Subject: XYZ robot for our bench assembly cells

Hello,

We build small assembly cells for screwdriving, dispensing, inspection and pick-and-place. We need a three-axis cantilever Cartesian robot, carried from one side only, because a conveyor runs along the other. We expect to take 200 a year, and aim to pay about €6,500 each without the control cabinet.

Working strokes must be at least 700 mm along the base (X), 550 mm outwards (Y) and 280 mm vertically (Z). The tool weighs up to 10 kg, with its centre of mass within 50 mm of the mounting face. We need 400, 450 and 250 mm/s on X, Y and Z, reached in 0.2 s, and a return to taught points within 0.05 mm. Points are taught with the tool fitted.

The robot must stay within 1,250 mm across, 1,350 mm along the base and 850 mm high in every position. Our bench hoist lifts 75 kg. Work nests stand up to 40 mm above the table, and the robot must pass over them.

The table has two rows of six M8 bolts from below, 140 mm apart at 200 mm pitch. Two 8 mm dowels sit on the centre line, 100 and 700 mm beyond the first pair of bolts. Our tools have four M5 screws on a 95 x 75 mm rectangle, the 95 mm across, and two 5 mm dowels 95 mm apart on its midline.

We supply the cabinet: 220 V drives for 1,350 W of rated motor power in all. Its leads end in M12 connectors to IEC 61076-2, except an M8 for the X sensors. If power fails, the tool must not drop.

The cells run 4,000 hours a year in a dry, clean hall with ordinary dust. Routine lubrication must not require covers to come off.

Regards,
Cell Engineering

The designer's answer:

## What hangs on the arm

The worst position is Y fully out with the 10 kg tool. I estimate 11 kg for the Z module with its adapter and the Y carriage, 17 kg for the rest of Y with its tray and chain, and 5 kg for the root bracket and its adapter. About the X centre line:

21 kg × 9.81 × 0.788 m + 17 × 9.81 × 0.414 + 5 × 9.81 × 0.11 ≈ 237 N m, taken as 240 N m.

X's rails stand 108 mm apart with two blocks on each, so the moment puts 240 / 0.108 / 2 ≈ 1,110 N on a block. Size 20 blocks have a dynamic rating of at least 17 kN, some 15 times as much. The arm's stiffness matters more than the bearings' strength.

The strokes become 800, 627 and 323 mm, which leaves travel for teaching and tool offsets.

## Three modules and how they stand

Each axis is a covered module: an aluminium channel with two rails, a ball screw between them and the motor in line. The carriage's two wings come out through slots beside the cover.

| Choice | Alternative | Why it loses |
|---|---|---|
| Y on edge, 135 mm deep | Y flat, 77 mm deep | Second moment is about 5.3 × 10⁶ mm⁴ on edge and 0.3 × 10⁶ flat. With 200 N at 490 mm overhang, FL³/3EI gives 0.02 mm against 0.4 mm |
| Z body fixed, carriage moving | Z body moving | Even a body shortened for 280 mm stroke has its top near 690 mm when down, so 970 mm when up. The limit is 850 |
| Ball screws | Toothed belts | If friction changes by 30 N, a 1 m run of belt with a stiffness of 5 × 10⁵ N per unit strain moves 0.06 mm, already over the 0.05 mm allowed |
| Aluminium profiles | Steel profiles | The X and Y profiles weigh about 10 and 7 kg. Steel adds some 32 kg and takes the robot past 75 kg |

## The root, where Y meets X

A 15 mm adapter plate lies on the X wings. On it stands a hollow bracket, 58 mm deep, 157 mm high and 373 mm long. Eight M8 screws in two rows 84 mm apart hold Y to its front. Dowels locate each joint, so a module can be taken off and put back without squaring the robot again.

Y's channel is open, and this is the arm's soft point. Its torsion constant is Σbt³/3 ≈ 2.8 × 10⁵ mm⁴. The tool and Z put about 31 N m on it, so it twists 31,000 × 490 / (26,000 × 2.8 × 10⁵) ≈ 2.1 mrad. The tool face, 162 mm out, drops about 0.34 mm. A closed beam behind Y would cure this but adds mass and cost. The drop repeats under the same load and is included in the taught points.

## Screws and motors

The force counts the screw, rotor and coupling as extra moving mass, at full speed in 0.2 s. Friction adds some tens of newtons.

| Axis | Screw | Speed | Force needed | Motor | Rated thrust |
|---|---|---|---|---|---|
| X | 25 × 10 | 2,400 rpm | 240 kg × 2.0 = 480 N | 750 W | 1,281 N |
| Y | 16 × 10 | 2,700 rpm | 60 kg × 2.25 = 135 N | 400 W | 680 N |
| Z | 16 × 5 | 3,000 rpm | 130 kg × 1.25 + 12 kg × 9.81 = 280 N | 200 W | 680 N |

Whirling sets the screw diameters of X and Y: the limit is about 1.51 × 10⁸ × root diameter / span². X's 981 mm span with a 21 mm root allows 3,300 rpm. A 16 mm screw with a 13 mm root would stop at 2,040, below the 2,400 needed. Y's 790 mm span allows about 3,100.

A matched pair of angular contact bearings holds each screw at the motor end; the far bearing floats. Y and Z share bearings, coupling, lock nut, retainer and spacers.

Z's weight turns its screw with 12 × 9.81 × 0.005 / 2π ≈ 0.09 N m. The motor's spring-applied brake holds 1.3 N m.

## Running out of stroke

The limit trips 1 mm past the stroke. On X, a 10 ms delay costs 4 mm and peak braking about 5 mm, so it stops near 10 mm. The buffers begin at 11 mm and metal meets at 23 mm. Y and Z follow the same order, with buffers at 11 and 6.5 mm.

Z's lower end block is only 12 mm thick. The foot plate backs it, and two screws beside the buffers tie that plate to the side walls. A runaway drive could hit Z's stop with an estimated 9 kN, so Z must not run with its foot plate off, even without a tool. Whether the block, the plate and their screws hold that blow must be worked out before release. A cover held through that plate could not come off without it. Four M3 screws from the front therefore hold Z's cover to the end block and the drive housing, and the plate stays on when the cover is lifted away.

## How the pieces are made at 200 a year

| Pieces | Material | Process | What it asks of the shape |
|---|---|---|---|
| 3 profiles, 3 covers, root bracket, 2 trays | 6063-T6 | Extruded, sawn, anodised; profiles and bracket also milled | Constant section; 1 mm stock on mounting faces, 0.5 mm on rail seats |
| 3 carriages, 3 drive housings, 3 end blocks | 6061-T6 | Milled, bored, anodised | Corners that suit a cutter |
| Adapter, motor and foot plates, cover bridge, 3 tray arms | 6061-T6 | Milled from plate, anodised | Flat blanks |
| 4 end caps, two kinds | ABS | Injection moulded | 2.5 mm wall, 1° draft |
| 3 retainers, 6 spacers | C45 | Turned, blackened; spacers ground | Round parts |
| 3 tray angles, 2 chain brackets | S355, 4 mm | Laser cut, bent, powder coated | One bend each |
| 2 root lids | DC01, 2 mm | Laser cut, powder coated | Flat |
| 3 flags; connector plate | DC01, 1 mm; S235, 3 mm | Laser cut, bent, zinc plated | Two bends; one bend |

Milling the X profile from solid would start with a 30 kg block and leave 10 kg. The price aim therefore favours extrusion dies. It also favours C7 screws: points are taught, so repeatability counts for more than lead accuracy.

Rails, blocks, ball screws, bearings, couplings, servos, buffers, sensors, chains and connectors are bought.

## Getting cables to a moving arm

One chain runs beside X and one behind Y. Their 50 mm radius is 7.7 diameters of the thickest cable, 6.5 mm. Eight M12 feed-throughs sit on a plate at the rear; X's sensors use an M8 plug. Power and signal cables have moulded plugs; earth wires end in ring terminals.

## Assembly and service

1. Fit rails and blocks to each profile, then lower in the carriage, screw and bearing blocks as one unit.
2. Fit motor, flag and sensors, and on Z the foot plate. Run the module from end to end, then tighten the ball nut, which floats 0.3 mm until then.
3. Close X, bolt it to an assembly bed from below and fit its tray. Add the adapter plate and root bracket.
4. Join Z to Y, and bolt Y to the bracket.
5. Fit Y's tray and both chains, lay in the cables and connect the earth wires.
6. Keep the finished robot on the hoist until it is bolted to its table. Loose, it tips towards the arm, even with Y and Z at home. Safe lifting is missed so far: before release the robot needs places for the slings, a removable prop under the arm, within the 75 kg, and locks on X and Y, which have no brakes. Still to be worked out are sling places that keep it level about its centre of mass, the prop's place, height and fixing, and what the locks grip and the force they must hold. The model lacks all of these.

A nipple on each carriage greases the ball nut with the covers on. The blocks carry oil for 20,000 km; after that the rails are oiled through the slots.

## Check against the brief

| Target | Verdict |
|---|---|
| Strokes 700 / 550 / 280 mm | Met: 800 / 627 / 323 |
| 10 kg tool, centre within 50 mm | Thrust and X blocks suffice; the rest of the load path, with its sag of about 0.34 mm, to be tested |
| 400 / 450 / 250 mm/s in 0.2 s | Met within rated thrust; Z runs at its motor's rated 3,000 rpm |
| Repeat within 0.05 mm | To be tested, cold and warm: X's screw grows by up to 0.01 mm per kelvin. The ball nuts' axial play isn't specified yet; the order must limit it or ask for preloaded nuts |
| 1,250 × 1,350 × 850 mm | Met: 1,109 × 1,222 × 733; about 1,250 along X with the cabinet's plugs in |
| 75 kg hoist | Safe lifting missed until slings, prop and locks are worked out. Mass to be tested: estimated at 57 to 65 kg without the prop, so weigh the first one with it |
| Pass over 40 mm nests | Met: lowest screw heads at 52 mm |
| Table and tool patterns | Met |
| 220 V, 1,350 W | Met: 750 + 400 + 200 W |
| M12 and M8 connectors | Met |
| No drop without power | Met by the brake; try under load |
| 4,000 h a year | Block oil lasts about 3 years even at a constant 450 mm/s (6,480 km a year); the lives of screws, bearings and blocks still to be calculated from their ratings, other wear to be tested |
| Dry hall, ordinary dust | To be tested: the slots are open, though the screw bearings are sealed |
| Lubrication with covers on | Met |
| 200 a year | Processes chosen for it |
| €6,500 | Not costed: quotes for 200 a year have to come first; served by extrusions, C7 screws, direct drives and parts shared by Y and Z |

One more point stays open: the sag changes if the carried load changes between taught points. Each kilogram adds about 2 N m of twist and lowers the tool face by 0.34 × 2 / 31 ≈ 0.02 mm, so some 2 kg uses up nearly all of the 0.05 mm. The buyer has yet to say how heavy the parts are; if they are heavier, Y needs the closed beam.

I accept this trade-off:

- Z's body always hangs down to 52 mm above the table, so taller nests would obstruct it.

design.py (build123d, millimetres) builds the pieces and their assembly, and ends with product, the parts list, where each made piece names the folder of its shop programs. Its other words: bodies: what moves as one, the first standing still; joins: how the copies of a body hold; joints: a tree, each at 0 in the pose drawn; loops: pins that close a linkage; couples: gears, screws, belts and cables; cables: drawn only; order: each copy with the way it comes from, and how far; show: about six seconds of the product at work; stands: false if it is held, hung or bolted down; mounted: what a wall, door or bench holds; yearly: how many are made in a year; spec: the ratings, loads, sizes and flows of such a product; drives: what moves each axis; tools: tool points with their payload; unit: two parts of one bought reducer or screw. Part 1 of 3:

FILE: design.py
"""Three-axis cantilever Cartesian robot: three covered ball-screw modules, 170, 135 and 102 wide, with two cable chains."""

import math
from collections import defaultdict, namedtuple
from contextlib import contextmanager
from types import SimpleNamespace as Sizes

from build123d import *


# ---------------------------------------------------------------- standard sizes
PITCH = {3: 0.5, 4: 0.7, 5: 0.8, 6: 1, 8: 1.25}
TAP_DRILL = {3: 2.5, 4: 3.3, 5: 4.2, 6: 5, 8: 6.8}
CLEARANCE = {3: 3.4, 4: 4.5, 5: 5.5, 6: 6.6, 8: 9}
COUNTERBORE = {3: 6, 4: 8, 5: 9.5, 6: 11, 8: 14.5}
CAP_HEAD = {3: (5.5, 2.5), 4: (7, 3), 5: (8.5, 4), 6: (10, 5), 8: (13, 6)}  # ISO 4762: head, key
BUTTON_HEAD = {3: (5.7, 1.65, 2), 4: (7.6, 2.2, 2.5)}  # ISO 7380: head, height, key
SHORT_GRIP_SCREWS = ((3, 6), (4, 8), (5, 10))  # these stretch little, so they come with a locking patch
DRILL_POINT = 140
LEAD_IN = 0.4
SLIP = 0.02  # taken off pilots and spigots
PIN_PRESS, BEARING_PRESS = 0.02, 0.01  # undersize of the dowels' reamers, oversize of the floating journals
DOWEL = Sizes(d=5, length=12, hole=7, slot=2)

# Profile rails and runner blocks to the catalogue sizes HGH20CA, EGH15CA and MGN12C, grade H. The blocks are the kind with an oil
# reservoir in their ball returns, which lasts 20,000 km; after that the rails are oiled through the open slots
RAIL_20 = Sizes(w=20, h=17.5, pitch=60, screw=(5, 20), sink=8.5, kg_per_m=2.2, block=(77.5, 44, 30), steel=50.5, under=4.6,
                holes=(36, 32), thread=6, block_screw=(5, 16), grip=11, block_grams=300)
RAIL_15 = Sizes(w=15, h=12.5, pitch=60, screw=(4, 20), sink=5.3, kg_per_m=1.25, block=(56.8, 34, 24), steel=39.8, under=4.5,
                holes=(26, 26), thread=6, block_screw=(4, 12), grip=7, block_grams=150)
RAIL_12 = Sizes(w=12, h=8, pitch=25, screw=(3, 10), sink=4.5, kg_per_m=0.65, block=(34.7, 27, 13), steel=21.7, under=3,
                holes=(15, 20), thread=3.5, block_screw=(3, 16), grip=13, block_grams=34)

# Ball screws with DIN 69051 flanged nuts, their bearings, lock nuts and couplings
SCREW_25 = Sizes(d=25, nut=40, flange=62, flats=48, flange_t=12, circle=51, nut_screw=(6, 25), kg_per_m=3.5,
                 fixed=(15, 35, 11), fixed_name="7202", floating=(15, 32, 9), floating_name="6002", clip_groove=14.3, collar=19,
                 spacer=(20, 6), lock_nut=(25, 8), stub=12, coupling=(40, 55), engaged=21,
                 nose=28, window_cutter=16, retainer_t=4, retainer_bore=29, retainer_circle=45, retainer_screw=(4, 12))
SCREW_16 = Sizes(d=16, nut=28, flange=48, flats=40, flange_t=10, circle=38, nut_screw=(5, 20), kg_per_m=1.4,
                 fixed=(12, 28, 8), fixed_name="7001", floating=(10, 26, 8), floating_name="6000", clip_groove=9.6, collar=13,
                 spacer=(16.5, 5), lock_nut=(22, 8), stub=10, coupling=(30, 35), engaged=15,
                 nose=21.5, window_cutter=12, retainer_t=3, retainer_bore=22, retainer_circle=36, retainer_screw=(3, 10))
# The fixed bearings are bought as matched pairs and stand face to face; the retainer closes the ground gap between their outer rings
BEARING_PAIR = "30 degrees, P5, one of a matched DF pair with light preload"
COUPLING_SETBACK = 13  # from the motor's face
COUPLING_ROOM = 2
LOCK_NUT_GAP = 2
SPACER_PLAY = 0.04
RETAINER_SPIGOT, RETAINER_GAP = 3, 0.8  # with a bearing pair 0.5 short the flange still stands clear, and the spigot clamps the outer rings
NUT_FLOAT = 0.3  # all round the ball nut: its screws are tightened after a run from end to end has centred it on the ball screw
DATUM_STEP = 3.5  # the shoulder under a carriage, against which the two blocks of the datum rail are pressed
# A DIN 71412 A M6 nipple in the side of each carriage feeds the ball nut by a port in its flange's face, with all covers on
NIPPLE = Sizes(d=6, thread=5.5, hexagon=(7, 3), head=6.5, proud=9.5)
GREASE_WAY = Sizes(across=4, along=3)
MOTOR_WALL = 12
CIRCLIP_T = 1

# Servo flanges: 80 square with a 70 pilot and M6 on 90, 60 square with a 50 pilot and M5 on 70
FRAME_80 = Sizes(side=80, pilot=70, circle=90, thread=6, flange=8, shaft=(19, 35), notch=8, face=40)
FRAME_60 = Sizes(side=60, pilot=50, circle=70, thread=5, flange=6, shaft=(14, 30), notch=7, face=29.5)
PILOT_T = 3
MOTOR_PANELS = Sizes(start=30, end=4, rib=8, corner=6, deep=2)
PLUG = Sizes(length=22, width=18, height=8, pad=4, sink=3, thread=6)

# Past each end of the stroke the limit trips after 1 and the buffers meet after their gap; metal meets after 23 on X, 18 on Y and 13 on Z.
# At full speed and load X, Y and Z carry 19, 6 and 4 J, screw and rotor included. Peak braking, 10 ms late, stops them in 9, 7.5 and 4.5,
# short of the buffers. With no braking at all they squeeze the buffers by 6, 3.7 and 3.7, short of the metal
BUFFER_20 = Sizes(name="Large bumper", d=20, length=15, stud=(6, 10), gap=11, grams=10)
BUFFER_15 = Sizes(name="Bumper", d=15, length=10, stud=(4, 6), gap=11, grams=4)
BUFFER_12 = Sizes(name="Small bumper", d=12, length=10, stud=(4, 6), gap=6.5, grams=3)
# Three sensors an axis
SENSOR = Sizes(thick=6.4, out=13.4, below=8, above=19, slot=5, slot_depth=9, ears=26, ear_t=2.5, holes=19, lead_below=6)
# Heights are above the sensor groove. Each blade is long enough to keep its limit tripped while the carriage lies on the buffers.
FLAG = Sizes(t=1, width=28, holes=20, jog=6, tip=12, knee=23, screws=34, top=39)
JUNCTION = Sizes(length=30, width=18, height=12, plug=12)
GROOVE = Sizes(mouth=3.3, lip=1.5, wide=5.9, deep=4.1)  # T-slot for DIN 562 M3 nuts
GROOVE_NUT = Sizes(d=3, side=5.5, t=1.8)
LEAD_WAY = Sizes(z=3, wide=8.1, deep=4, strip=1.2, barb=0.45, squeeze=0.2)  # three sensor leads lie behind a tight, flush strip
RIB, SEAT_STOCK, SEAT_MARGIN = 2, 0.5, 1.5
FACE_STOCK = 1  # on the extruded faces that bolt to something, which are milled flat
CUTTER_CORNER = 6.5
HOUSING_CHAMFER = {"X": 2.5, "Y": 2.5, "Z": 3.5}  # on Z it clears the slopes of the cover
MOTOR_PLATE_CHAMFER = 1
WING_GAP = 1.5  # over the side wall
CAP_WALL, CAP_TONGUE, CAP_GRIP, DRAFT = 2.5, 12, 9, 1
COVER_SCREW_X = 12
COVER_SCREW = {"X": (4, 8), "Y": (4, 8), "Z": (3, 6)}  # on Z the heads stay 0.85 behind the tool's face

# ---------------------------------------------------------------- the three modules
# In a module x runs from the floating end to the motor, y across with the sensors at -y, and z from the base to the cover.
X = Sizes(name="X", length=1178, width=170, height=90, wall_top=50, wall_lip=(80, 55.5), groove=32,
          flat=57.5, eave=(71.5, 78.5), lip=74, cover_screw_y=33, crown=(22, 12), cap_screws=((78.5, 6.5), (81.5, 46)),
          centre=905, wing=130, wing_in=73, wing_out=85, wing_top=93, sensors=(92, 828, 914),
          travel=(725, 75), wall=7, floor=10, channel=40, seat=22, pocket=(44, 5), cover_t=2.5, axis=46,
          rail=RAIL_20, rail_y=54, rail_span=(25, 1055), blocks=(-90, 10), flag="Long flag", flag_at=-49, blade=20, blade_at=-28,
          body=(-130, 50), side=76, belly=(25, 22), deck=72, hump=None, nut_notch=32, nut_depth=18, rear_notch=80,
          pad_y=79, pad_thread=6, pad_holes=(-41, -20, 20, 41), buffer=BUFFER_20, bumper=(45, 62), grease=(-86, 12, 67.5),
          screw=SCREW_25, lead=10, nut_length=85, nut_turn=90, nut_grams=560,
          end_block=24, foot=70, foot_top=72, foot_screw=(6, 25), foot_grip=13, end_screws=(16.5, 60), end_dowels=(7, 52),
          housing_y=60, housing_rows=(-32, -8),
          frame=FRAME_80, motor_face=1095, plate=0, motor_length=97, encoder=28, plugs=(42, 84), motor_screw=(6, 20),
          watts=750, motor_grams=2200, rated=1281, speed=400)
Y = Sizes(name="Y", length=956, width=135, height=77, wall_top=46, wall_lip=(63.5, 50.5), groove=27.5,
          flat=33, eave=(52.5, 66), lip=61, cover_screw_y=25, crown=(19.5, 13), cap_screws=((61, 6.5), (64, 41)),
          centre=716, wing=140, wing_in=55, wing_out=67.5, wing_top=79, sensors=(84, 705, 733),
          travel=(612, 15), wall=6.5, floor=16.5, channel=23, seat=20, pocket=(34.5, 8), cover_t=2.5, axis=39,
          rail=RAIL_15, rail_y=42, rail_span=(26, 810), blocks=(-28, 30), flag="Wide flag", flag_at=-9, blade=20, blade_at=0,
          body=(-59, 59), side=59.5, belly=(19, 20), deck=59.5, hump=None, nut_notch=30.5, nut_depth=14, rear_notch=19,
          pad_y=61, pad_thread=6, pad_holes=(-62.5, -34, 34, 62.5), buffer=BUFFER_15, bumper=(38.5, 51.5), grease=(-24.5, 8, 56.5),
          screw=SCREW_16, lead=10, nut_length=57, nut_turn=0, nut_grams=220,
          end_block=24, foot=54, foot_top=59, foot_screw=(5, 20), foot_grip=10, end_screws=(16.5, 47.5), end_dowels=(7, 42),
          housing_y=47.5, housing_rows=(-62, -8),
          frame=FRAME_60, motor_face=881, plate=0, motor_length=86, encoder=28, plugs=(42, 71), motor_screw=(5, 16),
          watts=400, motor_grams=1100, rated=680, speed=450)
Z = Sizes(name="Z", length=528, width=102, height=66, wall_top=39, wall_lip=(49, 42), groove=19.5,
          flat=26.5, eave=(42, 57.5), lip=53, cover_screw_y=16, frame=FRAME_60, motor_face=543.5, plate=15, motor_length=129, encoder=35, plugs=(77, 118),
          centre=372, wing=100, wing_in=43, wing_out=52, wing_top=68.5, sensors=(66, 372, 401), pad_y=47.5, pad_holes=(-37.5, 37.5),
          travel=(300, 23), wall=6, floor=8, channel=21, seat=10, pocket=(30.5, 3.5), cover_t=2, axis=34,
          rail=RAIL_12, rail_y=29.5, rail_span=(14, 459), blocks=(-4, 31), flag="Short flag", flag_at=0, blade=10, blade_at=0,
          body=(-43, 50), side=43.5, belly=(13, 10.5), deck=51.5, hump=(12, 58), nut_notch=31, nut_depth=13.5, rear_notch=5.5,
          pad_thread=5, buffer=BUFFER_12, bumper=(37, 35), grease=(-21, 14.5, 48.5), cap_screws=((43.5, 5),),
          screw=SCREW_16, lead=5, nut_length=50, nut_turn=45, nut_grams=190,
          end_block=12, foot=43, foot_top=42, foot_screw=(4, 20), foot_grip=12, end_screws=(6, 28), end_dowels=(6, 36.5),
          housing_y=37, housing_rows=(-51, -21), motor_screw=(5, 30),
          watts=200, motor_grams=1400, rated=680, speed=250)
MODULES = (X, Y, Z)

# M8 at 200 pitch and two 8 H7. The finished robot is bolted from below into the outer threads; the inner holes take screws from above
BED_HOLES = Sizes(x=range(100, 1200, 200), y=24, sink=4, thread_y=70, thread=14, dowels=(200, 800))
Y_MOUNT = Sizes(x=(612, 746, 833, 900), dowels=(626, 780))
Y_CABLE_WAY = Sizes(x=914, wide=13, root_wide=18)  # slots in Y's floor and the root bracket, open at the end, into which the motor's leads are laid
BRIDGE = Sizes(t=12, inner=45, under=70, shoulder=50, screw_y=52.5, foot=58, foot_top=55, grip=12)  # carries the Y cover over the motor
Z_MOUNT = Sizes(x=(62, 165, 290), y=15, sink=4, dowels=(110, 260))
Z_FOOT_T = 6
Z_STOP_SCREW = Sizes(size=(3, 12), y=(Z.width - Z.wall) / 2, z=37)  # ties the foot plate to each side wall, beside the lower buffers

# ---------------------------------------------------------------- the stack, in the product's frame
ADAPTER_T, ADAPTER_SINK = 15, 6.5
XY_PLATE = Sizes(x=(-88, 298), y=(840, 986))
ROOT = Sizes(x=(-75, 298), y=(901, 959), z=(X.wing_top + ADAPTER_T, 265), groove_y=950, ports=((937, 259), (914, 114), (946, 114)),
             front=8, rear=6, deck=7, foot=16, foot_t=5, screws_x=(-55, 25, 105, 185, 265), dowels_x=(-15, 225))  # walls and feet
ROOT_SOCKETS = Sizes(x=(28, 2), z=180)  # where the Y motor's power and encoder leads end
LID_T = 2
SHEET, SHEET_R, LEG_CORNER = 4, 8, 3  # tray angles and chain brackets bear 150 N at their tips
Y_TIP_X = 892
Y_MID_Z = ROOT.z[1] - Y.width / 2
Z_MID_X = Y_TIP_X - Y.centre
Y_PAD_Y = ROOT.y[0] - Y.wing_top
Z_BACK_Y = Y_PAD_Y - ADAPTER_T
Z_FOOT_Z = 60  # the foot plate and its screw heads pass above X's sensors, and with Y on its buffers Z stays clear of X's side
YZ_PLATE_Z = (110, 365)
X.place = Plane((0, 0, 0), x_dir=(0, 1, 0), z_dir=(0, 0, 1)).location
Y.place = Plane((Y_TIP_X, ROOT.y[0], Y_MID_Z), x_dir=(-1, 0, 0), z_dir=(0, -1, 0)).location
Z.place = Plane((Z_MID_X, Z_BACK_Y, Z_FOOT_Z), x_dir=(0, 0, 1), z_dir=(0, -1, 0)).location

# Trays: x along, y across, z up from the underside
TRAY = Sizes(deck=12, height=24, wall=2.5, mouth=6, slot=10.5, edge_slot=8, under_lip=2)
SLOT_NUT, EARTH_NUT = Sizes(d=5, side=10, t=4), Sizes(d=4, side=10, t=4)
X_TRAY = Sizes(length=X.length, half=55.5, slots=(-33, 0, 33), mid=-141.5, z=10, brackets=(160, 600, 1040))
Y_TRAY = Sizes(length=648, half=40, slots=(-16.5, 16.5), mid=999.5, z=148, start=169, brackets=(342, 552, 762))
TRAY_ARM = Sizes(head=(8, 48), stem=20, screws=18, sink=6)
TRAY_ANGLE = Sizes(width=50, top=225, screws=18)

# Cable chains of radius 50, closed on all sides, with lids that snap open. In a chain's frame x points from the fixed pin to the bend, and z up.
LINK = Sizes(pitch=35, half=17.5, cover=2, passage=20, cheek=4.3, wall=9, pin=10, play=0.3, bend=40.5, stop=41)  # joints between the links
SEPARATOR = Sizes(t=2, x=(6, 18))  # one between each two cables in every link
FIXED_END = Sizes(length=50, foot=3, screws=30, comb=5)
MOVING_FOOT = 4
POWER, ENCODER, SIGNAL, LEAD = 6.5, 6, 5, 2.5  # cable diameters; the thickest bends at 7.7 diameters in the chains
# A chain is as long as its pins are apart at the far end of the stroke, plus half a circle and two links: 873 on X and 767 on Y.
# ramp: the heading of the straight part of the bend, at home and at the far end of the stroke. The last lane is the earth wire's.
X_CHAIN = Sizes(name="X", width=95, links=25, ramp=(145, 90), fixed=945, moving=1024, rise=136, tray=X_TRAY,
                foot=(19.5, 37), foot_side=1, screws=(29, 30), lanes=(20, 10, 0, -10, -20, -30, 30))
Y_CHAIN = Sizes(name="Y", width=72, links=22, ramp=(90, 90), fixed=240, moving=168, rise=100, tray=Y_TRAY,
                foot=(3, 24), foot_side=-1, screws=(16, 20), lanes=(-15, -5, 5, 15))
X_CHAIN.z = X_TRAY.z + TRAY.deck + LINK.half
Y_CHAIN.z = Y_TRAY.z + TRAY.deck + LINK.half
X_CHAIN.place = Plane((X_TRAY.mid, X_CHAIN.fixed, X_CHAIN.z), x_dir=(0, -1, 0), z_dir=(0, 0, 1)).location
Y_CHAIN.place = Pos(Y_CHAIN.fixed, Y_TRAY.mid, Y_CHAIN.z)
SHELF = Sizes(x=(-189, -75, -22), y=(1043, 1062, 1088), top=X_CHAIN.z + X_CHAIN.rise - LINK.half, leg=32,
              screws=(-63, -34), screw_drop=24, clamp=(-36, 1064), earth=(-55, 1010))
ROOF = Sizes(x=(143, 222), rear=1029, top=Y_CHAIN.z + Y_CHAIN.rise + LINK.half + SHEET, leg=32,
             screws=(170, 210), screw_drop=24, notch=(156, 886), tab=(114, 906), clamp=(139, 896), earth=(185, 955))  # notch and tab
PANEL = Sizes(t=3, width=100, height=60, foot=72, screws=20, earth=62, columns=(-36, -12, 12, 36), rows=(20, 46))
PANEL.place = Pos(X_TRAY.mid, X_TRAY.length, X_TRAY.z + TRAY.deck) * Rot(0, 0, 180)
LUG_LENGTH, LUG_T, WASHER_T = 13, 0.8, 0.5
STUD = Sizes(d=4, chain=15, earth=12)  # flush clinch studs for the Y chain's moving end and for earth
X_EARTH, Y_TRAY_EARTH = (1090, X.width / 2, 43), (180, Y_TRAY.mid + Y_TRAY.slots[0], Y_TRAY.z + TRAY.deck)
# IEC 61076-2 M12 connectors, IP67. A flat on the thread clocks each socket in its hole; no core or terminal lies open
SOCKET = Sizes(d=12, hole=12.3, flat=5.3, length=17, flange=16, flange_t=3, back=13, nut=3, bore=(9, 8))
LEAD_PLUG = Sizes(d=15, length=42, engaged=7)
CLAMP = Sizes(length=46, width=12, height=10, pitch=9, screws=18, lift=5, grip=8)
JUNCTION_AT = {"X": 1020, "Y": 50, "Z": (430, -14)}
Z_CLAMP_X = 352


# ---------------------------------------------------------------- holes
# kind: drill, tap, ream, bore, sink (a flat counterbore), slot or keyed (round with a flat). up points out of the face. A blind hole ends in the drill's point.
Holes = namedtuple("Holes", "kind d depth up points through along", defaults=[False, None])
UP, DOWN, AHEAD, BACK, LEFT, RIGHT = (0, 0, 1), (0, 0, -1), (1, 0, 0), (-1, 0, 0), (0, 1, 0), (0, -1, 0)


def pairs(xs, y, z):
    return [(x, side * y, z) for x in xs for side in (-1, 1)]


def bolt_circle(x, z, circle, turn=0):
    angles = [math.radians(a + turn) for a in (45, 135, 225, 315)]
    return [(x, circle / 2 * math.cos(a), z + circle / 2 * math.sin(a)) for a in angles]


def screw_seats(size, thickness, sink, up, points):
    return [Holes("sink", COUNTERBORE[size], sink, up, points), Holes("drill", CLEARANCE[size], thickness, up, points, True)]


def pin_seats(depth, up, points, through=False):
    """A reamed hole for the first dowel of a pair, and for the second a slot that points to it."""
    a, b = points
    return [Holes("ream", DOWEL.d, depth, up, [a], through),
            Holes("slot", DOWEL.d + SLIP, depth, up, [b], through, tuple((Vector(b) - Vector(a)).normalized()))]


def pilot_drill(h):
    """Diameter and full depth of the drill that opens a hole."""
    if h.kind == "tap":
        return TAP_DRILL[h.d], h.depth + 3 * PITCH[h.d]
    if h.kind == "ream":
        return round(h.d - 0.2, 1), h.depth + 1
    return h.d, h.depth


def hole_shape(h):
    r = h.d / 2
    outline = [(0, 0), (r + LEAD_IN, 0), (r, -LEAD_IN)] if h.kind in ("ream", "bore") else [(0, 0), (r, 0)]
    outline.append((r, -h.depth))
    if h.through or h.kind in ("bore", "sink"):
        outline.append((0, -h.depth))
    else:
        d, depth = pilot_drill(h)
        if d < h.d:
            outline += [(d / 2, -h.depth), (d / 2, -depth)]
        outline.append((0, -depth - d / 2 / math.tan(math.radians(DRILL_POINT / 2))))
    with BuildPart() as shape:
        revolve(Plane.XZ * outlined(outline), Axis.Z)
    return shape.part


def slot_shape(h):
    with BuildPart() as shape:
        for width, depth, taper in ((h.d, h.depth, 0), (h.d + 2 * LEAD_IN, 2 * LEAD_IN, 45)):
            with BuildSketch(Plane.XY.reverse()):
                SlotCenterToCenter(DOWEL.slot, width)
            extrude(amount=depth, taper=taper)
    return shape.part


def keyed_section():
    """A socket's hole, with its flat toward +x."""
    with BuildSketch() as sketch:
        Circle(SOCKET.hole / 2)
        with Locations((SOCKET.flat + (SOCKET.hole - SOCKET.d) / 2, 0)):
            Rectangle(SOCKET.d, SOCKET.d, align=(Align.MIN, Align.CENTER), mode=Mode.SUBTRACT)
        fillet(sketch.vertices().group_by(Axis.X)[-1], 2.5)
    return sketch.sketch


def keyed_shape(h):
    with BuildPart() as shape:
        extrude(keyed_section(), h.depth, dir=DOWN)
    return shape.part


def cut_holes(table):
    for h in table:
        shape = {"slot": slot_shape, "keyed": keyed_shape}.get(h.kind, hole_shape)(h)
        with Locations(*[Plane(p, x_dir=h.along, z_dir=h.up).location for p in h.points]):
            add(shape, mode=Mode.SUBTRACT)


# ---------------------------------------------------------------- sketching aids
def facing(up, points, sunk=0, along=None):
    return [Plane(Vector(p) - Vector(up) * sunk, x_dir=along, z_dir=up).location for p in points]


def outlined(points):
    """A face through the points; a third number rounds that corner."""
    flat = [p[:2] for p in points]
    area = sum(a[0] * b[1] - b[0] * a[1] for a, b in zip(flat, flat[1:] + flat[:1]))
    with BuildSketch() as sketch:
        Polygon(*(flat if area > 0 else flat[::-1]), align=None)
        for x, y, radius in (p for p in points if len(p) == 3):
            fillet(sketch.vertices().sort_by_distance((x, y, 0))[0], radius)
    return sketch.sketch


def symmetric(half):
    return outlined(half + [(-p[0], *p[1:]) for p in reversed(half)])


def block(xs, ys, zs, mode=Mode.ADD):
    with Locations(tuple(sum(span) / 2 for span in (xs, ys, zs))):
        Box(*(abs(span[1] - span[0]) for span in (xs, ys, zs)), mode=mode)


def rod(d, x0, x1, mode=Mode.ADD):
    with Locations(((x0 + x1) / 2, 0, 0)):
        Cylinder(d / 2, abs(x1 - x0), rotation=(0, 90, 0), mode=mode)


def groove_section():
    g = GROOVE
    return symmetric([(g.mouth / 2, 0), (g.mouth / 2, -g.lip), (g.wide / 2, -g.lip), (g.wide / 2, -g.deep, 0.5)])


def strip_section(m, squeeze=0):
    """The dovetail in the mouth of the lead channel."""
    w, half = LEAD_WAY, (LEAD_WAY.wide + squeeze) / 2
    return Pos(-m.width / 2, w.z + w.wide / 2) * Rot(0, 0, 90) * symmetric([(half, 0), (half + w.barb, -w.strip)])


def angle_section(a, b, t, r):
    """A bent angle with its heel at the origin and its legs a and b along the two axes."""
    u, v = math.copysign(t, a), math.copysign(t, b)
    return outlined([(0, 0, r + t), (a, 0), (a, v), (u, v, r), (u, b), (0, b)])


# ---------------------------------------------------------------- stations along a module
def stations(m):
    """Where the parts of the drive begin, worked back from the motor's face."""
    s, at = m.screw, Sizes()
    at.housing = m.motor_face - m.plate
    at.coupling = m.motor_face - COUPLING_SETBACK - s.coupling[1]
    at.lock_nut = at.coupling - LOCK_NUT_GAP - s.lock_nut[1]
    at.bearings = at.lock_nut - s.spacer[1] - 2 * s.fixed[2]
    at.shoulder = at.bearings - s.spacer[1]
    at.nose = at.bearings - RETAINER_SPIGOT
    at.stop = max(at.nose, m.centre + m.body[1] + m.travel[1] + m.buffer.gap + m.buffer.length)
    at.nut = m.centre + m.body[0] + m.nut_depth
    at.floating = m.end_block - 0.5 - s.floating[2]
    return at


def rail_screws(m):
    start, end = m.rail_span
    count = int((end - start - 12) // m.rail.pitch)
    return [(start + end - count * m.rail.pitch) / 2 + k * m.rail.pitch for k in range(count + 1)]


def rail_shoulder(m):
    return m.rail_y - m.rail.w / 2


def block_shoulder(m):
    return m.rail_y - m.rail.block[1] / 2


def block_screws(m):
    along, across = m.rail.holes
    return [(x + i * along / 2, side * m.rail_y + j * across / 2) for x in m.blocks for side in (-1, 1) for i in (-1, 1) for j in (-1, 1)]


def plug_reach(m):
    return m.frame.side / 2 + PLUG.pad + PLUG.height / 2


def motor_place(m):
    """The plugs face the sensor side, but on X the tray."""
    return m.place * Pos(m.motor_face, 0, m.axis) * Rot(180 * (m is X), 0, 0)


def plug_place(m, x):
    """On the motor's side. The cable leaves toward the module's base, but on X toward the flange."""
    return Plane((x, -m.frame.side / 2 - PLUG.pad, 0), x_dir=DOWN if m is X else AHEAD, z_dir=RIGHT).location


def plug_screws(z):
    return pairs([-4], 4.5, z)


def module_outline(m, radius, inset=0):
    """The closed module seen from its end."""
    corners = [Vector(p) for p in ((0, 0), (m.width / 2, 0), (m.width / 2, m.wall_top), m.eave, (m.flat, m.height), (0, m.height))]
    inward = [Vector(a.Y - b.Y, b.X - a.X).normalized() for a, b in zip(corners, corners[1:])]
    moved = [p + (u + v) * (inset / (1 + u.dot(v))) for p, u, v in zip(corners[1:], inward, inward[1:])]
    return symmetric([(p.X, p.Y, radius - inset) for p in moved])


# ---------------------------------------------------------------- made pieces of a module
def profile_section(m):
    """The extrusion, with stock on the underside, the rail seats and their shoulders."""
    half, inner, rib = m.width / 2, m.width / 2 - m.wall, rail_shoulder(m) + SEAT_STOCK
    with BuildSketch() as sketch:
        add(symmetric([(half, -FACE_STOCK, 0.5), (half, m.wall_top, 1), (*m.wall_lip, 1), (inner, m.wall_lip[1], 0.5), (inner, m.seat + SEAT_STOCK, 1),
                       (rib, m.seat + SEAT_STOCK), (rib, m.seat + RIB), (m.channel, m.seat + RIB, 0.5), (m.channel, m.floor, 0.5)]))
        for side in (-1, 1):
            add(Pos(side * half, m.groove) * Rot(0, 0, -90 * side) * groove_section(), mode=Mode.SUBTRACT)
        with Locations((-half, LEAD_WAY.z + LEAD_WAY.wide / 2)):
            RectangleRounded(2 * LEAD_WAY.deep, LEAD_WAY.wide, 1, mode=Mode.SUBTRACT)
        add(strip_section(m), mode=Mode.SUBTRACT)
    return sketch.sketch


def cap_screw_points(m, x):
    return [p for y, z in m.cap_screws for p in pairs([x], y, z)]


def stop_screw_points(x):
    return pairs([x], Z_STOP_SCREW.y, Z_STOP_SCREW.z)


def foot_points(m, z, dowels=False):
    """Where the end block and the drive housing are screwed, or dowelled, to the profile."""
    rows = [stations(m).housing + x for x in m.housing_rows]
    x, y = m.end_dowels if dowels else m.end_screws
    return pairs([x], y, z) + pairs([sum(rows) / 2] if dowels else rows, m.housing_y, z)


def profile_holes(m):
    thin = m.seat < 15

    def in_seat(kind, d, depth, points):
        return Holes(kind, d, m.seat if thin else depth, UP, points, thin)

    def in_floor(kind, d, points):
        return Holes(kind, d, m.floor, UP, [(x, y, m.floor) for x, y in points], True)

    table = [
        in_seat("tap", m.rail.screw[0], 14, pairs(rail_screws(m), m.rail_y, m.seat)),
        in_seat("tap", m.foot_screw[0], 14, foot_points(m, m.seat)),
        Holes("ream", DOWEL.d - PIN_PRESS, DOWEL.length / 2, UP, foot_points(m, m.seat, dowels=True)),
        Holes("tap", 3, 9, BACK, cap_screw_points(m, 0)),
    ]
    if m is not Z:
        table.append(Holes("tap", 3, 9, AHEAD, cap_screw_points(m, m.length)))
    if m is X:
        table += screw_seats(8, m.floor, BED_HOLES.sink, UP, pairs(BED_HOLES.x[:-1], BED_HOLES.y, m.floor))
        table += [in_floor("ream", 8, [(x, 0) for x in BED_HOLES.dowels]),
                  Holes("tap", 8, BED_HOLES.thread, DOWN, pairs(BED_HOLES.x, BED_HOLES.thread_y, 0)),
                  Holes("tap", 4, 14, LEFT, [(x + s * TRAY_ARM.screws, m.width / 2, X_TRAY.z / 2) for x in X_TRAY.brackets for s in (-1, 1)]),
                  Holes("tap", 4, m.wall, LEFT, [X_EARTH], True)]
    if m is Y:
        table += [Holes("tap", 8, m.seat, UP, pairs(Y_MOUNT.x, m.rail_y, m.seat), True),
                  in_seat("tap", 4, 10, pairs([m.length - COVER_SCREW_X], BRIDGE.screw_y, m.seat)),
                  *pin_seats(m.floor, UP, [(x, 0, m.floor) for x in Y_MOUNT.dowels], True),
                  in_floor("tap", 5, [(Y_TIP_X - x, s * TRAY_ANGLE.screws) for x in Y_TRAY.brackets for s in (-1, 1)])]
    if m is Z:
        x, y = JUNCTION_AT["Z"]
        table += screw_seats(5, m.floor, Z_MOUNT.sink, UP, pairs(Z_MOUNT.x, Z_MOUNT.y, m.floor))
        table += [*pin_seats(m.floor, UP, [(x, 0, m.floor) for x in Z_MOUNT.dowels], True),
                  Holes("tap", Z_STOP_SCREW.size[0], 9, BACK, stop_screw_points(0)),
                  in_floor("tap", 4, [(Z_CLAMP_X, s * CLAMP.screws) for s in (-1, 1)]),
                  in_floor("tap", 3, [(x + s * SENSOR.holes / 2, y) for s in (-1, 1)])]
    return table


def profile(m):
    with BuildPart() as part:
        extrude(Plane.YZ * profile_section(m), m.length, dir=AHEAD)
        block((0, m.length), (-m.width, m.width), (-FACE_STOCK, 0), Mode.SUBTRACT)
        # The rail on the sensor side lies against its shoulder; the other is set parallel to it.
        for side, relief in ((-1, 0), (1, 0.3)):
            block((0, m.length), (side * (rail_shoulder(m) - relief), side * (m.width / 2 - m.wall - SEAT_MARGIN)), (m.seat, m.seat + RIB), Mode.SUBTRACT)
        with BuildSketch(Plane.XY.offset(m.pocket[1])):
            with Locations((stations(m).stop - CUTTER_CORNER, 0)):
                RectangleRounded(m.length, 2 * m.pocket[0], CUTTER_CORNER, align=(Align.MIN, Align.CENTER))
        extrude(amount=m.seat + RIB, mode=Mode.SUBTRACT)
        if m is Y:
            with BuildSketch():
                with Locations((Y_CABLE_WAY.x, -plug_reach(m))):
                    SlotOverall(100, Y_CABLE_WAY.wide, align=(Align.MIN, Align.CENTER))
            extrude(amount=m.seat, mode=Mode.SUBTRACT)
        cut_holes(profile_holes(m))
    return part.part


def cover_section(m):
    t, (eave_y, eave_z) = m.cover_t, m.eave
    slope = math.atan2(m.height - eave_z, eave_y - m.flat)
    with BuildSketch() as sketch:
        add(symmetric([(m.flat, m.height, 6), (eave_y, eave_z, t + 0.5), (eave_y, m.lip, 0.5), (eave_y - t, m.lip, 0.5),
                       (eave_y - t, eave_z - t * math.tan(math.pi / 4 - slope / 2), 0.5), (m.flat - t * math.tan(slope / 2), m.height - t, 6 - t)]))
    return sketch.sketch


def cover_screws(m):
    return (m.end_block / 2, m.length - COVER_SCREW_X if m is Y else stations(m).housing + m.housing_rows[0])


def cover_holes(m):
    return [Holes("drill", CLEARANCE[COVER_SCREW[m.name][0]], m.cover_t, UP, pairs(cover_screws(m), m.cover_screw_y, m.height), True)]


def cover(m):
    with BuildPart() as part:
        extrude(Plane.YZ * cover_section(m), m.length, dir=AHEAD)
        cut_holes(cover_holes(m))
    return part.part


def flag_screws(m):
    return [(m.flag_at + s * FLAG.holes / 2, -m.wing_out, m.groove + FLAG.screws) for s in (-1, 1)]


def nipple_point(m):
    """Opposite the sensors: on the wing, or on the deck where that is longer."""
    x, _, z = m.grease
    return (x, m.wing_out if abs(x) < m.wing / 2 else m.side, z)


def carriage_holes(m):
    s, size, base = m.screw, m.rail.block_screw[0], m.seat + m.rail.block[2]
    face, nipple, (way_x, port_y, port_z) = m.body[0] + m.nut_depth, nipple_point(m), m.grease
    seat = Holes("tap", NIPPLE.d, NIPPLE.thread + 1.5, LEFT, [nipple])
    way_y = nipple[1] - pilot_drill(seat)[1]
    return [
        Holes("drill", CLEARANCE[size], m.rail.grip, DOWN, [(x, y, base) for x, y in block_screws(m)], True),
        Holes("sink", COUNTERBORE[size], m.wing_top - base - m.rail.grip, UP, [(x, y, m.wing_top) for x, y in block_screws(m)]),
        Holes("tap", m.pad_thread, 2 * m.pad_thread + 2, UP, pairs(m.pad_holes, m.pad_y, m.wing_top)),
        Holes("ream", DOWEL.d if m is Z else DOWEL.d - PIN_PRESS, DOWEL.length / 2, UP, pairs([0], m.pad_y, m.wing_top)),
        Holes("sink", s.nut + 2 * NUT_FLOAT, m.body[1] - m.rear_notch - face, BACK, [(face, 0, m.axis)], True),
        Holes("tap", s.nut_screw[0], s.nut_screw[1] - s.flange_t + 2, BACK, bolt_circle(face, m.axis, s.circle, m.nut_turn)),
        Holes("tap", 3, 6, RIGHT, flag_screws(m)),
        seat,
        Holes("drill", GREASE_WAY.across, way_y - port_y + 1, LEFT, [(way_x, way_y, port_z)]),
        Holes("drill", GREASE_WAY.along, way_x - face, BACK, [(face, port_y, port_z)]),
    ]


def carriage(m):
    """Origin under the middle of the wings, on the module's base. At a stroke's end the wings pass beside the bearing blocks."""
    base, (front, rear) = m.seat + m.rail.block[2], m.body
    with BuildPart() as part:
        block(m.body, (-m.side, m.side), (base, m.deck))
        block(m.body, (-m.belly[0], m.belly[0]), (m.belly[1], base))
        block((front + m.nut_depth, rear), (-block_shoulder(m), 0), (base - DATUM_STEP, base))
        if m.hump:
            block(m.body, (-m.hump[0], m.hump[0]), (m.deck, m.hump[1]))
        for side in (-1, 1):
            block((-m.wing / 2, m.wing / 2), (side * m.wing_in, side * m.wing_out), (m.wall_lip[1] + WING_GAP, m.wing_top))
            for end, tip in zip(m.body, (-m.wing / 2, m.wing / 2)):
                if end != tip:
                    corner = (tip, side * m.side) if abs(end) > abs(tip) else (end, side * m.wing_in)
                    fillet(part.edges().filter_by(Axis.Z).sort_by_distance((*corner, m.deck - 4))[0], CUTTER_CORNER)
        with BuildSketch():
            with Locations((front + m.nut_depth, 0)):
                RectangleRounded(m.wing, 2 * m.nut_notch, CUTTER_CORNER, align=(Align.MAX, Align.CENTER))
            with Locations((rear - m.rear_notch, 0)):
                RectangleRounded(m.wing, 2 * m.screw.nose + 3, CUTTER_CORNER, align=(Align.MIN, Align.CENTER))
        extrude(amount=m.height, mode=Mode.SUBTRACT)
        cut_holes(carriage_holes(m))
    return part.part


def housing_top(m):
    return m.height - m.cover_t if m is X else m.axis + m.frame.face


def foot_holes(m, rows, screw_y, dowel_x, dowel_y):
    tall = m.foot_top - m.seat
    return [Holes("drill", CLEARANCE[m.foot_screw[0]], m.foot_grip, DOWN, pairs(rows, screw_y, m.seat), True),
            Holes("sink", COUNTERBORE[m.foot_screw[0]], tall - m.foot_grip, UP, pairs(rows, screw_y, m.foot_top)),
            *pin_seats(DOWEL.hole, DOWN, pairs([dowel_x], dowel_y, m.seat))]


def bumper_holes(m, x, up):
    d, length = m.buffer.stud
    through = m is Z and up == AHEAD
    return Holes("tap", d, m.end_block if through else length + 2, up, pairs([x], *m.bumper), through)


def housing_holes(m):
    s, f, at = m.screw, m.frame, stations(m)
    nose, seat = at.nose - at.housing, RETAINER_SPIGOT + 2 * s.fixed[2]
    table = foot_holes(m, m.housing_rows, m.housing_y, sum(m.housing_rows) / 2, m.housing_y) + [
        Holes("bore", s.fixed[1], seat, BACK, [(nose, 0, m.axis)]),
        Holes("sink", s.retainer_bore, s.spacer[1], BACK, [(nose + seat, 0, m.axis)]),
        Holes("tap", s.retainer_screw[0], 9, BACK, bolt_circle(nose, m.axis, s.retainer_circle)),
        bumper_holes(m, at.stop - at.housing, BACK),
        Holes("bore", f.pilot, PILOT_T + 0.5, AHEAD, [(0, 0, m.axis)]),
        Holes("sink", s.coupling[0] + 2, MOTOR_WALL + s.window_cutter / 2, AHEAD, [(0, 0, m.axis)]),
        Holes("tap", f.thread, 2 * f.thread + 2, AHEAD, bolt_circle(0, m.axis, f.circle)),
    ]
    if m is not Y:
        table.append(Holes("tap", COVER_SCREW[m.name][0], 8, UP, pairs([m.housing_rows[0]], m.cover_screw_y, m.height - m.cover_t)))
    return table


def drive_housing(m):
    """Fixed bearing seat, coupling window and motor flange in one piece. Origin under the flange, on the module's base."""
    s, at, half, top = m.screw, stations(m), m.frame.face, housing_top(m)
    stop, window = at.stop - at.housing, s.coupling[0] / 2 + COUPLING_ROOM
    with BuildPart() as part:
        section = symmetric([(half, m.axis - half), (half, m.seat), (m.foot, m.seat), (m.foot, m.foot_top), (half, m.foot_top),
                             (half, top - HOUSING_CHAMFER[m.name]), (half - HOUSING_CHAMFER[m.name], top)])
        extrude(Plane.YZ * section, -stop, dir=BACK)
        if m is Z:
            # A raised land carries the cover.
            block((stop, m.housing_rows[0] + 6), (-m.cover_screw_y - 6, m.cover_screw_y + 6), (top - 1, m.height - m.cover_t))
        if at.nose < at.stop:
            nose, root = at.nose - at.housing, s.nose + CUTTER_CORNER + 1
            plan = outlined([(nose, -s.nose), (stop, -s.nose, CUTTER_CORNER), (stop, -root), (stop + 1, -root),
                             (stop + 1, root), (stop, root), (stop, s.nose, CUTTER_CORNER), (nose, s.nose)])
            extrude(Pos(0, 0, m.axis) * plan, s.nose, both=True)
        with BuildSketch(Plane.XY.offset(m.axis - window)):
            with Locations((-MOTOR_WALL, 0)):
                RectangleRounded(at.housing - MOTOR_WALL - at.lock_nut + 1, 2 * window, s.window_cutter / 2 + 0.5, align=(Align.MAX, Align.CENTER))
        extrude(amount=m.height, mode=Mode.SUBTRACT)
        cut_holes(housing_holes(m))
    return part.part


def end_block_holes(m):
    """The screws stand near the buffers' face, which gives the block a long heel against their blow."""
    x, y = m.end_screws
    table = foot_holes(m, [x], y, *m.end_dowels)
    table += [Holes("bore", m.screw.floating[1], m.end_block, AHEAD, [(m.end_block, 0, m.axis)], True), bumper_holes(m, m.end_block, AHEAD)]
    table.append(Holes("tap", COVER_SCREW[m.name][0], 8, UP, pairs([m.end_block / 2], m.cover_screw_y, m.height - m.cover_t)))
    return table


def end_block(m):
    """Carries the floating bearing, two bumpers and the cover."""
    arch, under = rail_shoulder(m) + 0.5, m.seat + RIB + 0.5
    half, top = m.cover_screw_y + 6, m.height - m.cover_t
    with BuildPart() as part:
        section = symmetric([(arch, under), (arch, m.seat), (m.foot, m.seat), (m.foot, m.foot_top), (half, m.foot_top), (half, top)])
        extrude(Plane.YZ * section, m.end_block, dir=AHEAD)
        cut_holes(end_block_holes(m))
    return part.part


def retainer_outline(s):
    """Half section, as radius and height from the outer face."""
    r, spigot, top = s.nose, (s.fixed[1] - 0.1) / 2, s.retainer_t + RETAINER_GAP + RETAINER_SPIGOT
    return [(s.retainer_bore / 2, top), (spigot - LEAD_IN, top), (spigot, top - LEAD_IN), (spigot, s.retainer_t), (r, s.retainer_t), (r, 0), (s.retainer_bore / 2, 0)]


def retainer_holes(s):
    return [Holes("drill", CLEARANCE[s.retainer_screw[0]], s.retainer_t, DOWN, [(y, z, 0) for _, y, z in bolt_circle(0, 0, s.retainer_circle)], True)]


def retainer(s):
    with BuildPart() as part:
        revolve(Plane.XZ * outlined(retainer_outline(s)), Axis.Z)
        cut_holes(retainer_holes(s))
    return part.part


def spacer(s):
    with BuildPart() as part:
        with BuildSketch():
            Circle(s.spacer[0] / 2)
            Circle((s.fixed[0] + SPACER_PLAY) / 2, mode=Mode.SUBTRACT)
        extrude(amount=s.spacer[1])
    return part.part


def cap_body(m, wall=0):
    """The crowned end cap as a solid, or with a wall the room inside it. x across, y up, z outward."""
    middle, edge = m.crown
    radius = ((m.width / 2) ** 2 + (middle - edge) ** 2) / (2 * (middle - edge))
    with BuildPart() as part:
        loft([Pos(0, 0, z) * module_outline(m, 4, wall + z * math.tan(math.radians(DRAFT))) for z in (0, middle + 1)], ruled=True)
        with Locations((0, 0, middle - radius)):
            Cylinder(radius - wall, 4 * m.height, rotation=(90, 0, 0), mode=Mode.INTERSECT)
        if wall:
            with Locations(*[(y, z, 0) for _, y, z in cap_screw_points(m, 0)]):
                Cone(5.2, 5.6, middle, align=(Align.CENTER, Align.CENTER, Align.MIN), mode=Mode.SUBTRACT)
        else:
            fillet(part.faces().sort_by(Axis.Z)[-1].edges(), 3)
    return part.part


def end_cap(m):
    def shoulder(z):
        return m.width / 2 - (m.width / 2 - m.eave[0]) * (z - m.wall_top) / (m.eave[1] - m.wall_top) - 0.2

    low, high = m.wall_lip[1] + 0.5, m.lip - 0.5
    with BuildPart() as part:
        add(cap_body(m))
        add(cap_body(m, CAP_WALL), mode=Mode.SUBTRACT)
        for side in (-1, 1):
            # A tongue closes the end of each slot.
            tongue = outlined([(side * (shoulder(z) - t), z) for z, t in ((low, 0), (high, 0), (high, 2.3), (low, 2.3))])
            extrude(tongue, CAP_TONGUE, dir=DOWN, taper=DRAFT)
            # The lower screw sits in a round pocket, the upper one in a notch.
            (low_y, low_z), (high_y, high_z) = m.cap_screws
            with BuildSketch(Plane.XY.offset(CAP_GRIP)):
                with Locations((side * low_y, low_z)):
                    Circle(3.3)
                with Locations((side * (high_y + 4), high_z)):
                    SlotCenterToCenter(8, 6.6)
            extrude(amount=m.crown[0], taper=-DRAFT, mode=Mode.SUBTRACT)
        with BuildSketch():
            with Locations(*[(y, z) for _, y, z in cap_screw_points(m, 0)]):
                Circle(1.9)
        extrude(amount=CAP_GRIP, taper=-DRAFT, mode=Mode.SUBTRACT)
    return part.part


def flag(m):
    """Lies on the wing's side at y = 0, with z from the sensor groove; the blade runs through the sensors' slots."""
    f, t = FLAG, FLAG.t
    section = outlined([(0, f.top), (0, f.knee - t, 2 * t), (-f.jog, f.knee - t, t), (-f.jog, f.tip), (-f.jog - t, f.tip),
                        (-f.jog - t, f.knee, 2 * t), (-t, f.knee, t), (-t, f.top)])
    with BuildPart() as part:
        extrude(Plane.YZ * section, 50, both=True)
        extrude(Plane.XZ * outlined(flag_outline(m, f.tip)), 10, both=True, mode=Mode.INTERSECT)
        cut_holes([Holes("drill", CLEARANCE[3], t, LEFT, [(s * f.holes / 2, 0, f.screws) for s in (-1, 1)], True)])
    return part.part


def flag_outline(m, tip):
    f, a, b = FLAG, m.blade_at - m.blade / 2, m.blade_at + m.blade / 2
    under = 2 * f.screws - f.top
    front = [(a, f.top, 2)] if m.blade_at else [(-f.width / 2, f.top, 2), (-f.width / 2, under, 2), (a, under, 1)]
    return [(a, tip, 1), (b, tip, 1), (b, under, 1), (f.width / 2, under, 2), (f.width / 2, f.top, 2), *front]


def make_x_profile(): return profile(X)
def make_y_profile(): return profile(Y)
def make_z_profile(): return profile(Z)
def make_x_cover(): return cover(X)
def make_y_cover(): return cover(Y)
def make_z_cover(): return cover(Z)
def make_x_carriage(): return carriage(X)
def make_y_carriage(): return carriage(Y)
def make_z_carriage(): return carriage(Z)
def make_x_drive_housing(): return drive_housing(X)
def make_y_drive_housing(): return drive_housing(Y)
def make_z_drive_housing(): return drive_housing(Z)
def make_x_end_block(): return end_block(X)
def make_y_end_block(): return end_block(Y)
def make_z_end_block(): return end_block(Z)
def make_x_end_cap(): return end_cap(X)
def make_y_end_cap(): return end_cap(Y)
def make_large_retainer(): return retainer(SCREW_25)
def make_small_retainer(): return retainer(SCREW_16)
def make_large_spacer(): return spacer(SCREW_25)
def make_small_spacer(): return spacer(SCREW_16)
def make_long_flag(): return flag(X)
def make_wide_flag(): return flag(Y)
def make_short_flag(): return flag(Z)


# ---------------------------------------------------------------- made pieces that occur in one place
def bridge_holes():
    b = BRIDGE
    return [*screw_seats(4, Y.lip - Y.seat, Y.lip - Y.seat - b.grip, UP, pairs([0], b.screw_y, Y.lip)),
            Holes("tap", 4, Y.height - Y.cover_t - b.under, UP, pairs([0], Y.cover_screw_y, Y.height - Y.cover_t), True)]


def make_y_cover_bridge():
    b, top, motor = BRIDGE, Y.height - Y.cover_t, Y.frame.side / 2 + 3
    with BuildPart() as part:
        section = symmetric([(motor - 1, top), (b.inner + 2, Y.lip + 3), (b.inner + 2, b.foot_top, 3.5), (b.foot, b.foot_top), (b.foot, Y.seat),
                             (b.inner, Y.seat), (b.inner, b.shoulder, 3.5), (motor, b.under, 3.5)])
        extrude(Plane.YZ * section, b.t / 2, both=True)
        cut_holes(bridge_holes())
    return part.part


def motor_plate_holes():
    return [Holes("bore", Z.frame.pilot, PILOT_T + 0.5, AHEAD, [(Z.plate, 0, Z.axis)]),
            Holes("sink", Z.screw.coupling[0] + 2, Z.plate + PILOT_T, AHEAD, [(Z.plate, 0, Z.axis)], True),
            Holes("drill", CLEARANCE[Z.frame.thread], Z.plate, AHEAD, bolt_circle(Z.plate, Z.axis, Z.frame.circle), True)]


def make_z_motor_plate():
    """Clamped between motor and housing by the motor's screws, and centred in both by a 50 pilot."""
    with BuildPart() as part:
        extrude(Plane.YZ * module_outline(Z, 2), Z.plate, dir=AHEAD)
        chamfer(part.faces().sort_by(Axis.X)[-1].edges(), MOTOR_PLATE_CHAMFER)
        with Locations((0, 0, Z.axis)):
            rod(Z.frame.pilot - SLIP, -PILOT_T, 0)
        cut_holes(motor_plate_holes())
    return part.part


def foot_plate_holes():
    return [*screw_seats(3, Z_FOOT_T, 3, BACK, cap_screw_points(Z, -Z_FOOT_T)),
            Holes("drill", CLEARANCE[Z_STOP_SCREW.size[0]], Z_FOOT_T, BACK, stop_screw_points(-Z_FOOT_T), True)]


def make_z_foot_plate():
    """Backs the thin end block against the blow on the lower buffers, and stays on when the cover comes off."""
    with BuildPart() as part:
        extrude(Plane.YZ * module_outline(Z, 2), Z_FOOT_T, dir=BACK)
        cut_holes(foot_plate_holes())
    return part.part


def root_foot_points(xs, z):
    return [(x, y, z) for x in xs for y in (ROOT.y[0] - ROOT.foot / 2, ROOT.y[1] + ROOT.foot / 2)]


def root_dowel_points():
    return root_foot_points(ROOT.dowels_x, ROOT.z[0])[::2]


def xy_plate_holes():
    top = ROOT.z[0]
    return [*screw_seats(6, ADAPTER_T, ADAPTER_SINK, UP, [(y, X.centre + x, top) for x, y, _ in pairs(X.pad_holes, X.pad_y, 0)]),
            *pin_seats(ADAPTER_T, UP, [(s * X.pad_y, X.centre, top) for s in (-1, 1)], True),
            Holes("ream", DOWEL.d - PIN_PRESS, DOWEL.length / 2, UP, root_dowel_points()),
            Holes("tap", 6, ADAPTER_T, UP, root_foot_points(ROOT.screws_x, top), True)]


def make_xy_adapter_plate():
    with BuildPart() as part:
        block(XY_PLATE.x, XY_PLATE.y, (X.wing_top, ROOT.z[0]))
        fillet(part.edges().filter_by(Axis.Z), 1)
        cut_holes(xy_plate_holes())
    return part.part


def yz_plate_holes():
    """In the frame of the Z module, whose base lies on z = 0."""
    rows = [Y_MID_Z - Z_FOOT_Z + s * Y.pad_y for s in (-1, 1)]
    return [*screw_seats(6, ADAPTER_T, ADAPTER_SINK, UP, pairs(rows, Y.pad_holes[2], 0)),
            *pin_seats(ADAPTER_T, UP, [(x, 0, 0) for x in rows], True),
            Holes("ream", DOWEL.d - PIN_PRESS, DOWEL.length / 2, UP, [(x, 0, 0) for x in Z_MOUNT.dowels]),
            Holes("tap", 5, ADAPTER_T, UP, pairs(Z_MOUNT.x, Z_MOUNT.y, 0) + roof_screw_points(0), True)]


def roof_screw_points(z):
    return [(ROOF.top - ROOF.screw_drop - Z_FOOT_Z, Z_MID_X - x, z) for x in ROOF.screws]


def make_yz_adapter_plate():
    with BuildPart() as part:
        block([z - Z_FOOT_Z for z in YZ_PLATE_Z], (-Z.width / 2, Z.width / 2), (-ADAPTER_T, 0))
        fillet(part.edges().filter_by(Axis.Z), 1)
        cut_holes(yz_plate_holes())
    return part.part

def root_section():
    """The extrusion, with stock under the foot and on the face that carries Y."""
    r, (y0, y1), (z0, z1) = ROOT, ROOT.y, ROOT.z
    sole, face = z0 - FACE_STOCK, y0 - FACE_STOCK
    with BuildSketch() as sketch:
        add(outlined([(y0 - r.foot, sole, 0.5), (y1 + r.foot, sole, 0.5), (y1 + r.foot, z0 + r.foot_t, 1), (y1, z0 + r.foot_t, 2), (y1, z1, 1),
                      (face, z1, 0.5), (face, z0 + r.foot_t, 0.5), (y0 - r.foot, z0 + r.foot_t, 1)]))
        with BuildSketch(mode=Mode.SUBTRACT):
            with Locations((y0 + r.front, z0 + r.deck)):
                RectangleRounded(y1 - y0 - r.front - r.rear, z1 - z0 - 2 * r.deck, 3, align=Align.MIN)
        with Locations(*r.ports):
            Circle(5.5)
        add(Pos(r.groove_y, z1) * groove_section(), mode=Mode.SUBTRACT)
    return sketch.sketch


def y_mount_points(y):
    return [(Y_TIP_X - x, y, Y_MID_Z + s * Y.rail_y) for x in Y_MOUNT.x for s in (-1, 1)]


def root_socket_points(y):
    return [(x, y, ROOT_SOCKETS.z) for x in ROOT_SOCKETS.x]


def shelf_screw_points(y):
    return [(x, y, SHELF.top - SHELF.screw_drop) for x in SHELF.screws]


def root_holes():
    r, (front, rear) = ROOT, ROOT.y
    return [Holes("drill", CLEARANCE[6], r.foot_t, DOWN, root_foot_points(r.screws_x, r.z[0]), True),
            *pin_seats(r.foot_t, DOWN, root_dowel_points(), True),
            Holes("drill", CLEARANCE[8], r.front, RIGHT, y_mount_points(front), True),
            Holes("ream", DOWEL.d - PIN_PRESS, r.front, RIGHT, [(Y_TIP_X - x, front, Y_MID_Z) for x in Y_MOUNT.dowels], True),
            Holes("drill", COUNTERBORE[8], r.rear, LEFT, y_mount_points(rear), True),
            Holes("keyed", SOCKET.hole, r.rear, LEFT, root_socket_points(rear), True, AHEAD),
            Holes("tap", 5, r.rear, LEFT, shelf_screw_points(rear), True),
            Holes("tap", 4, 8, BACK, [(r.x[0], *p) for p in r.ports]),
            Holes("tap", 4, 8, AHEAD, [(r.x[1], *p) for p in r.ports])]


def make_root_bracket():
    r, (front, rear), (sole, top) = ROOT, ROOT.y, ROOT.z
    with BuildPart() as part:
        extrude(Plane.YZ.offset(r.x[0]) * root_section(), r.x[1] - r.x[0], dir=AHEAD)
        block(r.x, (front - r.foot, rear + r.foot), (sole - FACE_STOCK, sole), Mode.SUBTRACT)
        block(r.x, (front - r.foot, front), (sole + r.foot_t, top), Mode.SUBTRACT)
        with BuildSketch(Plane.XZ.offset(-front)):
            with Locations((Y_TIP_X - Y_CABLE_WAY.x, Y_MID_Z + plug_reach(Y))):
                SlotOverall(100, Y_CABLE_WAY.root_wide, align=(Align.MAX, Align.CENTER))
        extrude(amount=-r.front, mode=Mode.SUBTRACT)
        cut_holes(root_holes())
    return part.part


def root_lid_sketch():
    with BuildSketch() as sketch:
        RectangleRounded(ROOT.y[1] - ROOT.y[0], ROOT.z[1] - ROOT.z[0] - 0.5, 1.5, align=(Align.MIN, Align.MAX))
        with Locations(*[(y - ROOT.y[0], z - ROOT.z[1]) for y, z in ROOT.ports]):
            Circle(CLEARANCE[4] / 2, mode=Mode.SUBTRACT)
    return sketch.sketch


def make_root_lid():
    with BuildPart() as part:
        extrude(root_lid_sketch(), LID_T)
    return part.part


def tray_section(tray):
    t, half, skin = TRAY, tray.half, TRAY.deck - TRAY.wall
    edge = half - t.edge_slot
    with BuildSketch() as sketch:
        add(symmetric([(half, 0, 1), (half, t.height, 1), (half - t.wall, t.height, 1), (half - t.wall, t.deck, 1)]))
        for y in tray.slots:
            add(Pos(y, 0) * symmetric([(t.mouth / 2, t.deck), (t.mouth / 2, skin), (t.slot / 2, skin), (t.slot / 2, t.wall, 3)]), mode=Mode.SUBTRACT)
        for a, b in zip(tray.slots, tray.slots[1:]):
            add(Pos((a + b) / 2, 0) * symmetric([(8, 0), (2.2, skin, 2)]), mode=Mode.SUBTRACT)
        for y in (-edge, edge):
            add(Pos(y, 0) * symmetric([(t.mouth / 2, 0), (t.mouth / 2, t.under_lip), (t.slot / 2, t.under_lip), (t.slot / 2, skin - 1, 2)]), mode=Mode.SUBTRACT)
    return sketch.sketch


def chain_tray(tray):
    with BuildPart() as part:
        extrude(Plane.YZ * tray_section(tray), tray.length, dir=AHEAD)
    return part.part


def make_x_tray(): return chain_tray(X_TRAY)
def make_y_tray(): return chain_tray(Y_TRAY)


def tray_nut_lines(tray):
    return [tray.mid + s * (tray.half - TRAY.edge_slot) for s in (-1, 1)]


def tray_arm_holes():
    return [*screw_seats(5, X_TRAY.z, TRAY_ARM.sink, DOWN, [(x + X.width / 2, 0, 0) for x in tray_nut_lines(X_TRAY)]),
            Holes("drill", CLEARANCE[4], TRAY_ARM.head[0], AHEAD, pairs([0], TRAY_ARM.screws, X_TRAY.z / 2), True)]


def make_tray_arm():
    """Reaches from the side of X, at x = 0, under its tray."""
    (thick, wide), stem, reach = TRAY_ARM.head, TRAY_ARM.stem / 2, X_TRAY.mid - X_TRAY.half + X.width / 2
    with BuildPart() as part:
        plan = outlined([(0, -wide / 2), (0, wide / 2), (-thick, wide / 2, 1), (-thick, stem, 4.2), (reach, stem, 2),
                         (reach, -stem, 2), (-thick, -stem, 4.2), (-thick, -wide / 2, 1)])
        extrude(plan, X_TRAY.z)
        cut_holes(tray_arm_holes())
    return part.part


# A sheet bracket with one bend. Its heel runs along x at y = z = 0; the plate lies toward +y and the leg rises toward +z.
# plan: the plate's corners after the bend, from the leg's first side round to its second; holes and taps are (x, y or z, diameter),
# and the keyed holes for sockets in the leg (x, z).
Bracket = namedtuple("Bracket", "t r leg_x leg plan plate_holes leg_holes taps sockets", defaults=[(), ()])


def tray_angle_sizes():
    a, heel = TRAY_ANGLE, Y_TRAY.z - SHEET
    half, reach = a.width / 2, Y_TRAY.mid + Y_TRAY.half - ROOT.y[0]
    return Bracket(SHEET, SHEET_R, (-half, half), a.top - heel, [(-half, reach, 4), (half, reach, 4)],
                   [(0, y - ROOT.y[0], CLEARANCE[5]) for y in tray_nut_lines(Y_TRAY)],
                   [(0, Y_MID_Z + s * a.screws - heel, CLEARANCE[5]) for s in (-1, 1)])


def shelf_sizes():
    """Fitted leg down, so its x is the product's -x."""
    s, heel = SHELF, ROOT.y[1]
    (tip, neck, end), (front, short, rear) = [-x for x in s.x], [y - heel for y in s.y]
    behind, across = X_CHAIN.screws
    return Bracket(SHEET, SHEET_R, (end, neck), s.leg, [(end, rear, 3), (neck, rear, 10), (tip, short, 2), (tip, front, 2), (neck, front, 5)],
                   [], [(-x, s.screw_drop, CLEARANCE[5]) for x in s.screws],
                   [(-X_TRAY.mid + k * across, X_CHAIN.moving + behind - heel, 4) for k in (-1, 1)]
                   + [(-s.clamp[0], s.clamp[1] + k * CLAMP.screws - heel, 4) for k in (-1, 1)] + [(-s.earth[0], s.earth[1] - heel, 4)])


def roof_sizes():
    """Fitted leg down, so its x is the product's -x."""
    r, heel = ROOF, Y_PAD_Y
    (left, right), (behind, across) = r.x, Y_CHAIN.screws
    plan = [(right, r.rear, 1), (left, r.rear, 1), (left, r.tab[1], 2), (*r.tab, 2), (r.tab[0], r.notch[1], 2), (*r.notch, 3)]
    return Bracket(SHEET, SHEET_R, (-right, -r.notch[0]), r.leg, [(-x, y - heel, c) for x, y, c in plan],
                   [(behind - Y_CHAIN.moving, Y_TRAY.mid + k * across - heel, STUD.d) for k in (-1, 1)] + [(-r.earth[0], r.earth[1] - heel, STUD.d)],
                   [(-x, r.screw_drop, CLEARANCE[5]) for x in r.screws],
                   [(k * CLAMP.screws - r.clamp[0], r.clamp[1] - heel, 4) for k in (-1, 1)])


def panel_sizes():
    p, half = PANEL, PANEL.width / 2
    return Bracket(p.t, p.t, (-half, half), p.height, [(-half, p.foot, 3), (half, p.foot, 3)],
                   [(X_TRAY.slots[0], p.screws, CLEARANCE[5]), (X_TRAY.slots[-1], p.screws, CLEARANCE[5]), (0, p.earth, STUD.d)],
                   [], sockets=[(x, z) for x in p.columns for z in p.rows])


def bracket(b):
    with BuildPart() as part:
        extrude(Plane.YZ * angle_section(max(p[1] for p in b.plan), b.leg, b.t, b.r), 250, both=True)
        extrude(outlined([(b.leg_x[0], 0), *b.plan, (b.leg_x[1], 0)]), b.leg, mode=Mode.INTERSECT)
        fillet(part.edges().filter_by(Axis.Y).group_by(Axis.Z)[-1], LEG_CORNER)
        cut_holes([Holes("drill", d, b.t, DOWN, [(x, y, 0)], True) for x, y, d in (*b.plate_holes, *b.taps)])
        cut_holes([Holes("drill", d, b.t, RIGHT, [(x, 0, z)], True) for x, z, d in b.leg_holes])
        cut_holes([Holes("keyed", SOCKET.hole, b.t, RIGHT, [(x, 0, z)], True, AHEAD) for x, z in b.sockets])
    return part.part


def make_tray_angle(): return bracket(tray_angle_sizes())
def make_x_chain_bracket(): return bracket(shelf_sizes())
def make_y_chain_bracket(): return bracket(roof_sizes())
def make_connector_plate(): return bracket(panel_sizes())


# ---------------------------------------------------------------- bought pieces
def rail_section(r, play=0):
    """The ball tracks lie in the waist."""
    half, top, waist = r.w / 2 + play, r.h + play, r.w / 10
    return symmetric([(half, 0), (half, 0.35 * r.h + r.under / 4), (half - waist, 0.55 * r.h), (half - waist, 0.65 * r.h), (half, 0.8 * r.h), (half, top - 0.6), (half - 0.6, top)])


def make_rail(m):
    r = m.rail
    with BuildPart() as part:
        extrude(Plane.YZ.offset(m.rail_span[0]) * rail_section(r), m.rail_span[1] - m.rail_span[0], dir=AHEAD)
        cut_holes(screw_seats(r.screw[0], r.h, r.sink, UP, [(x, 0, r.h) for x in rail_screws(m)]))
    return part.part
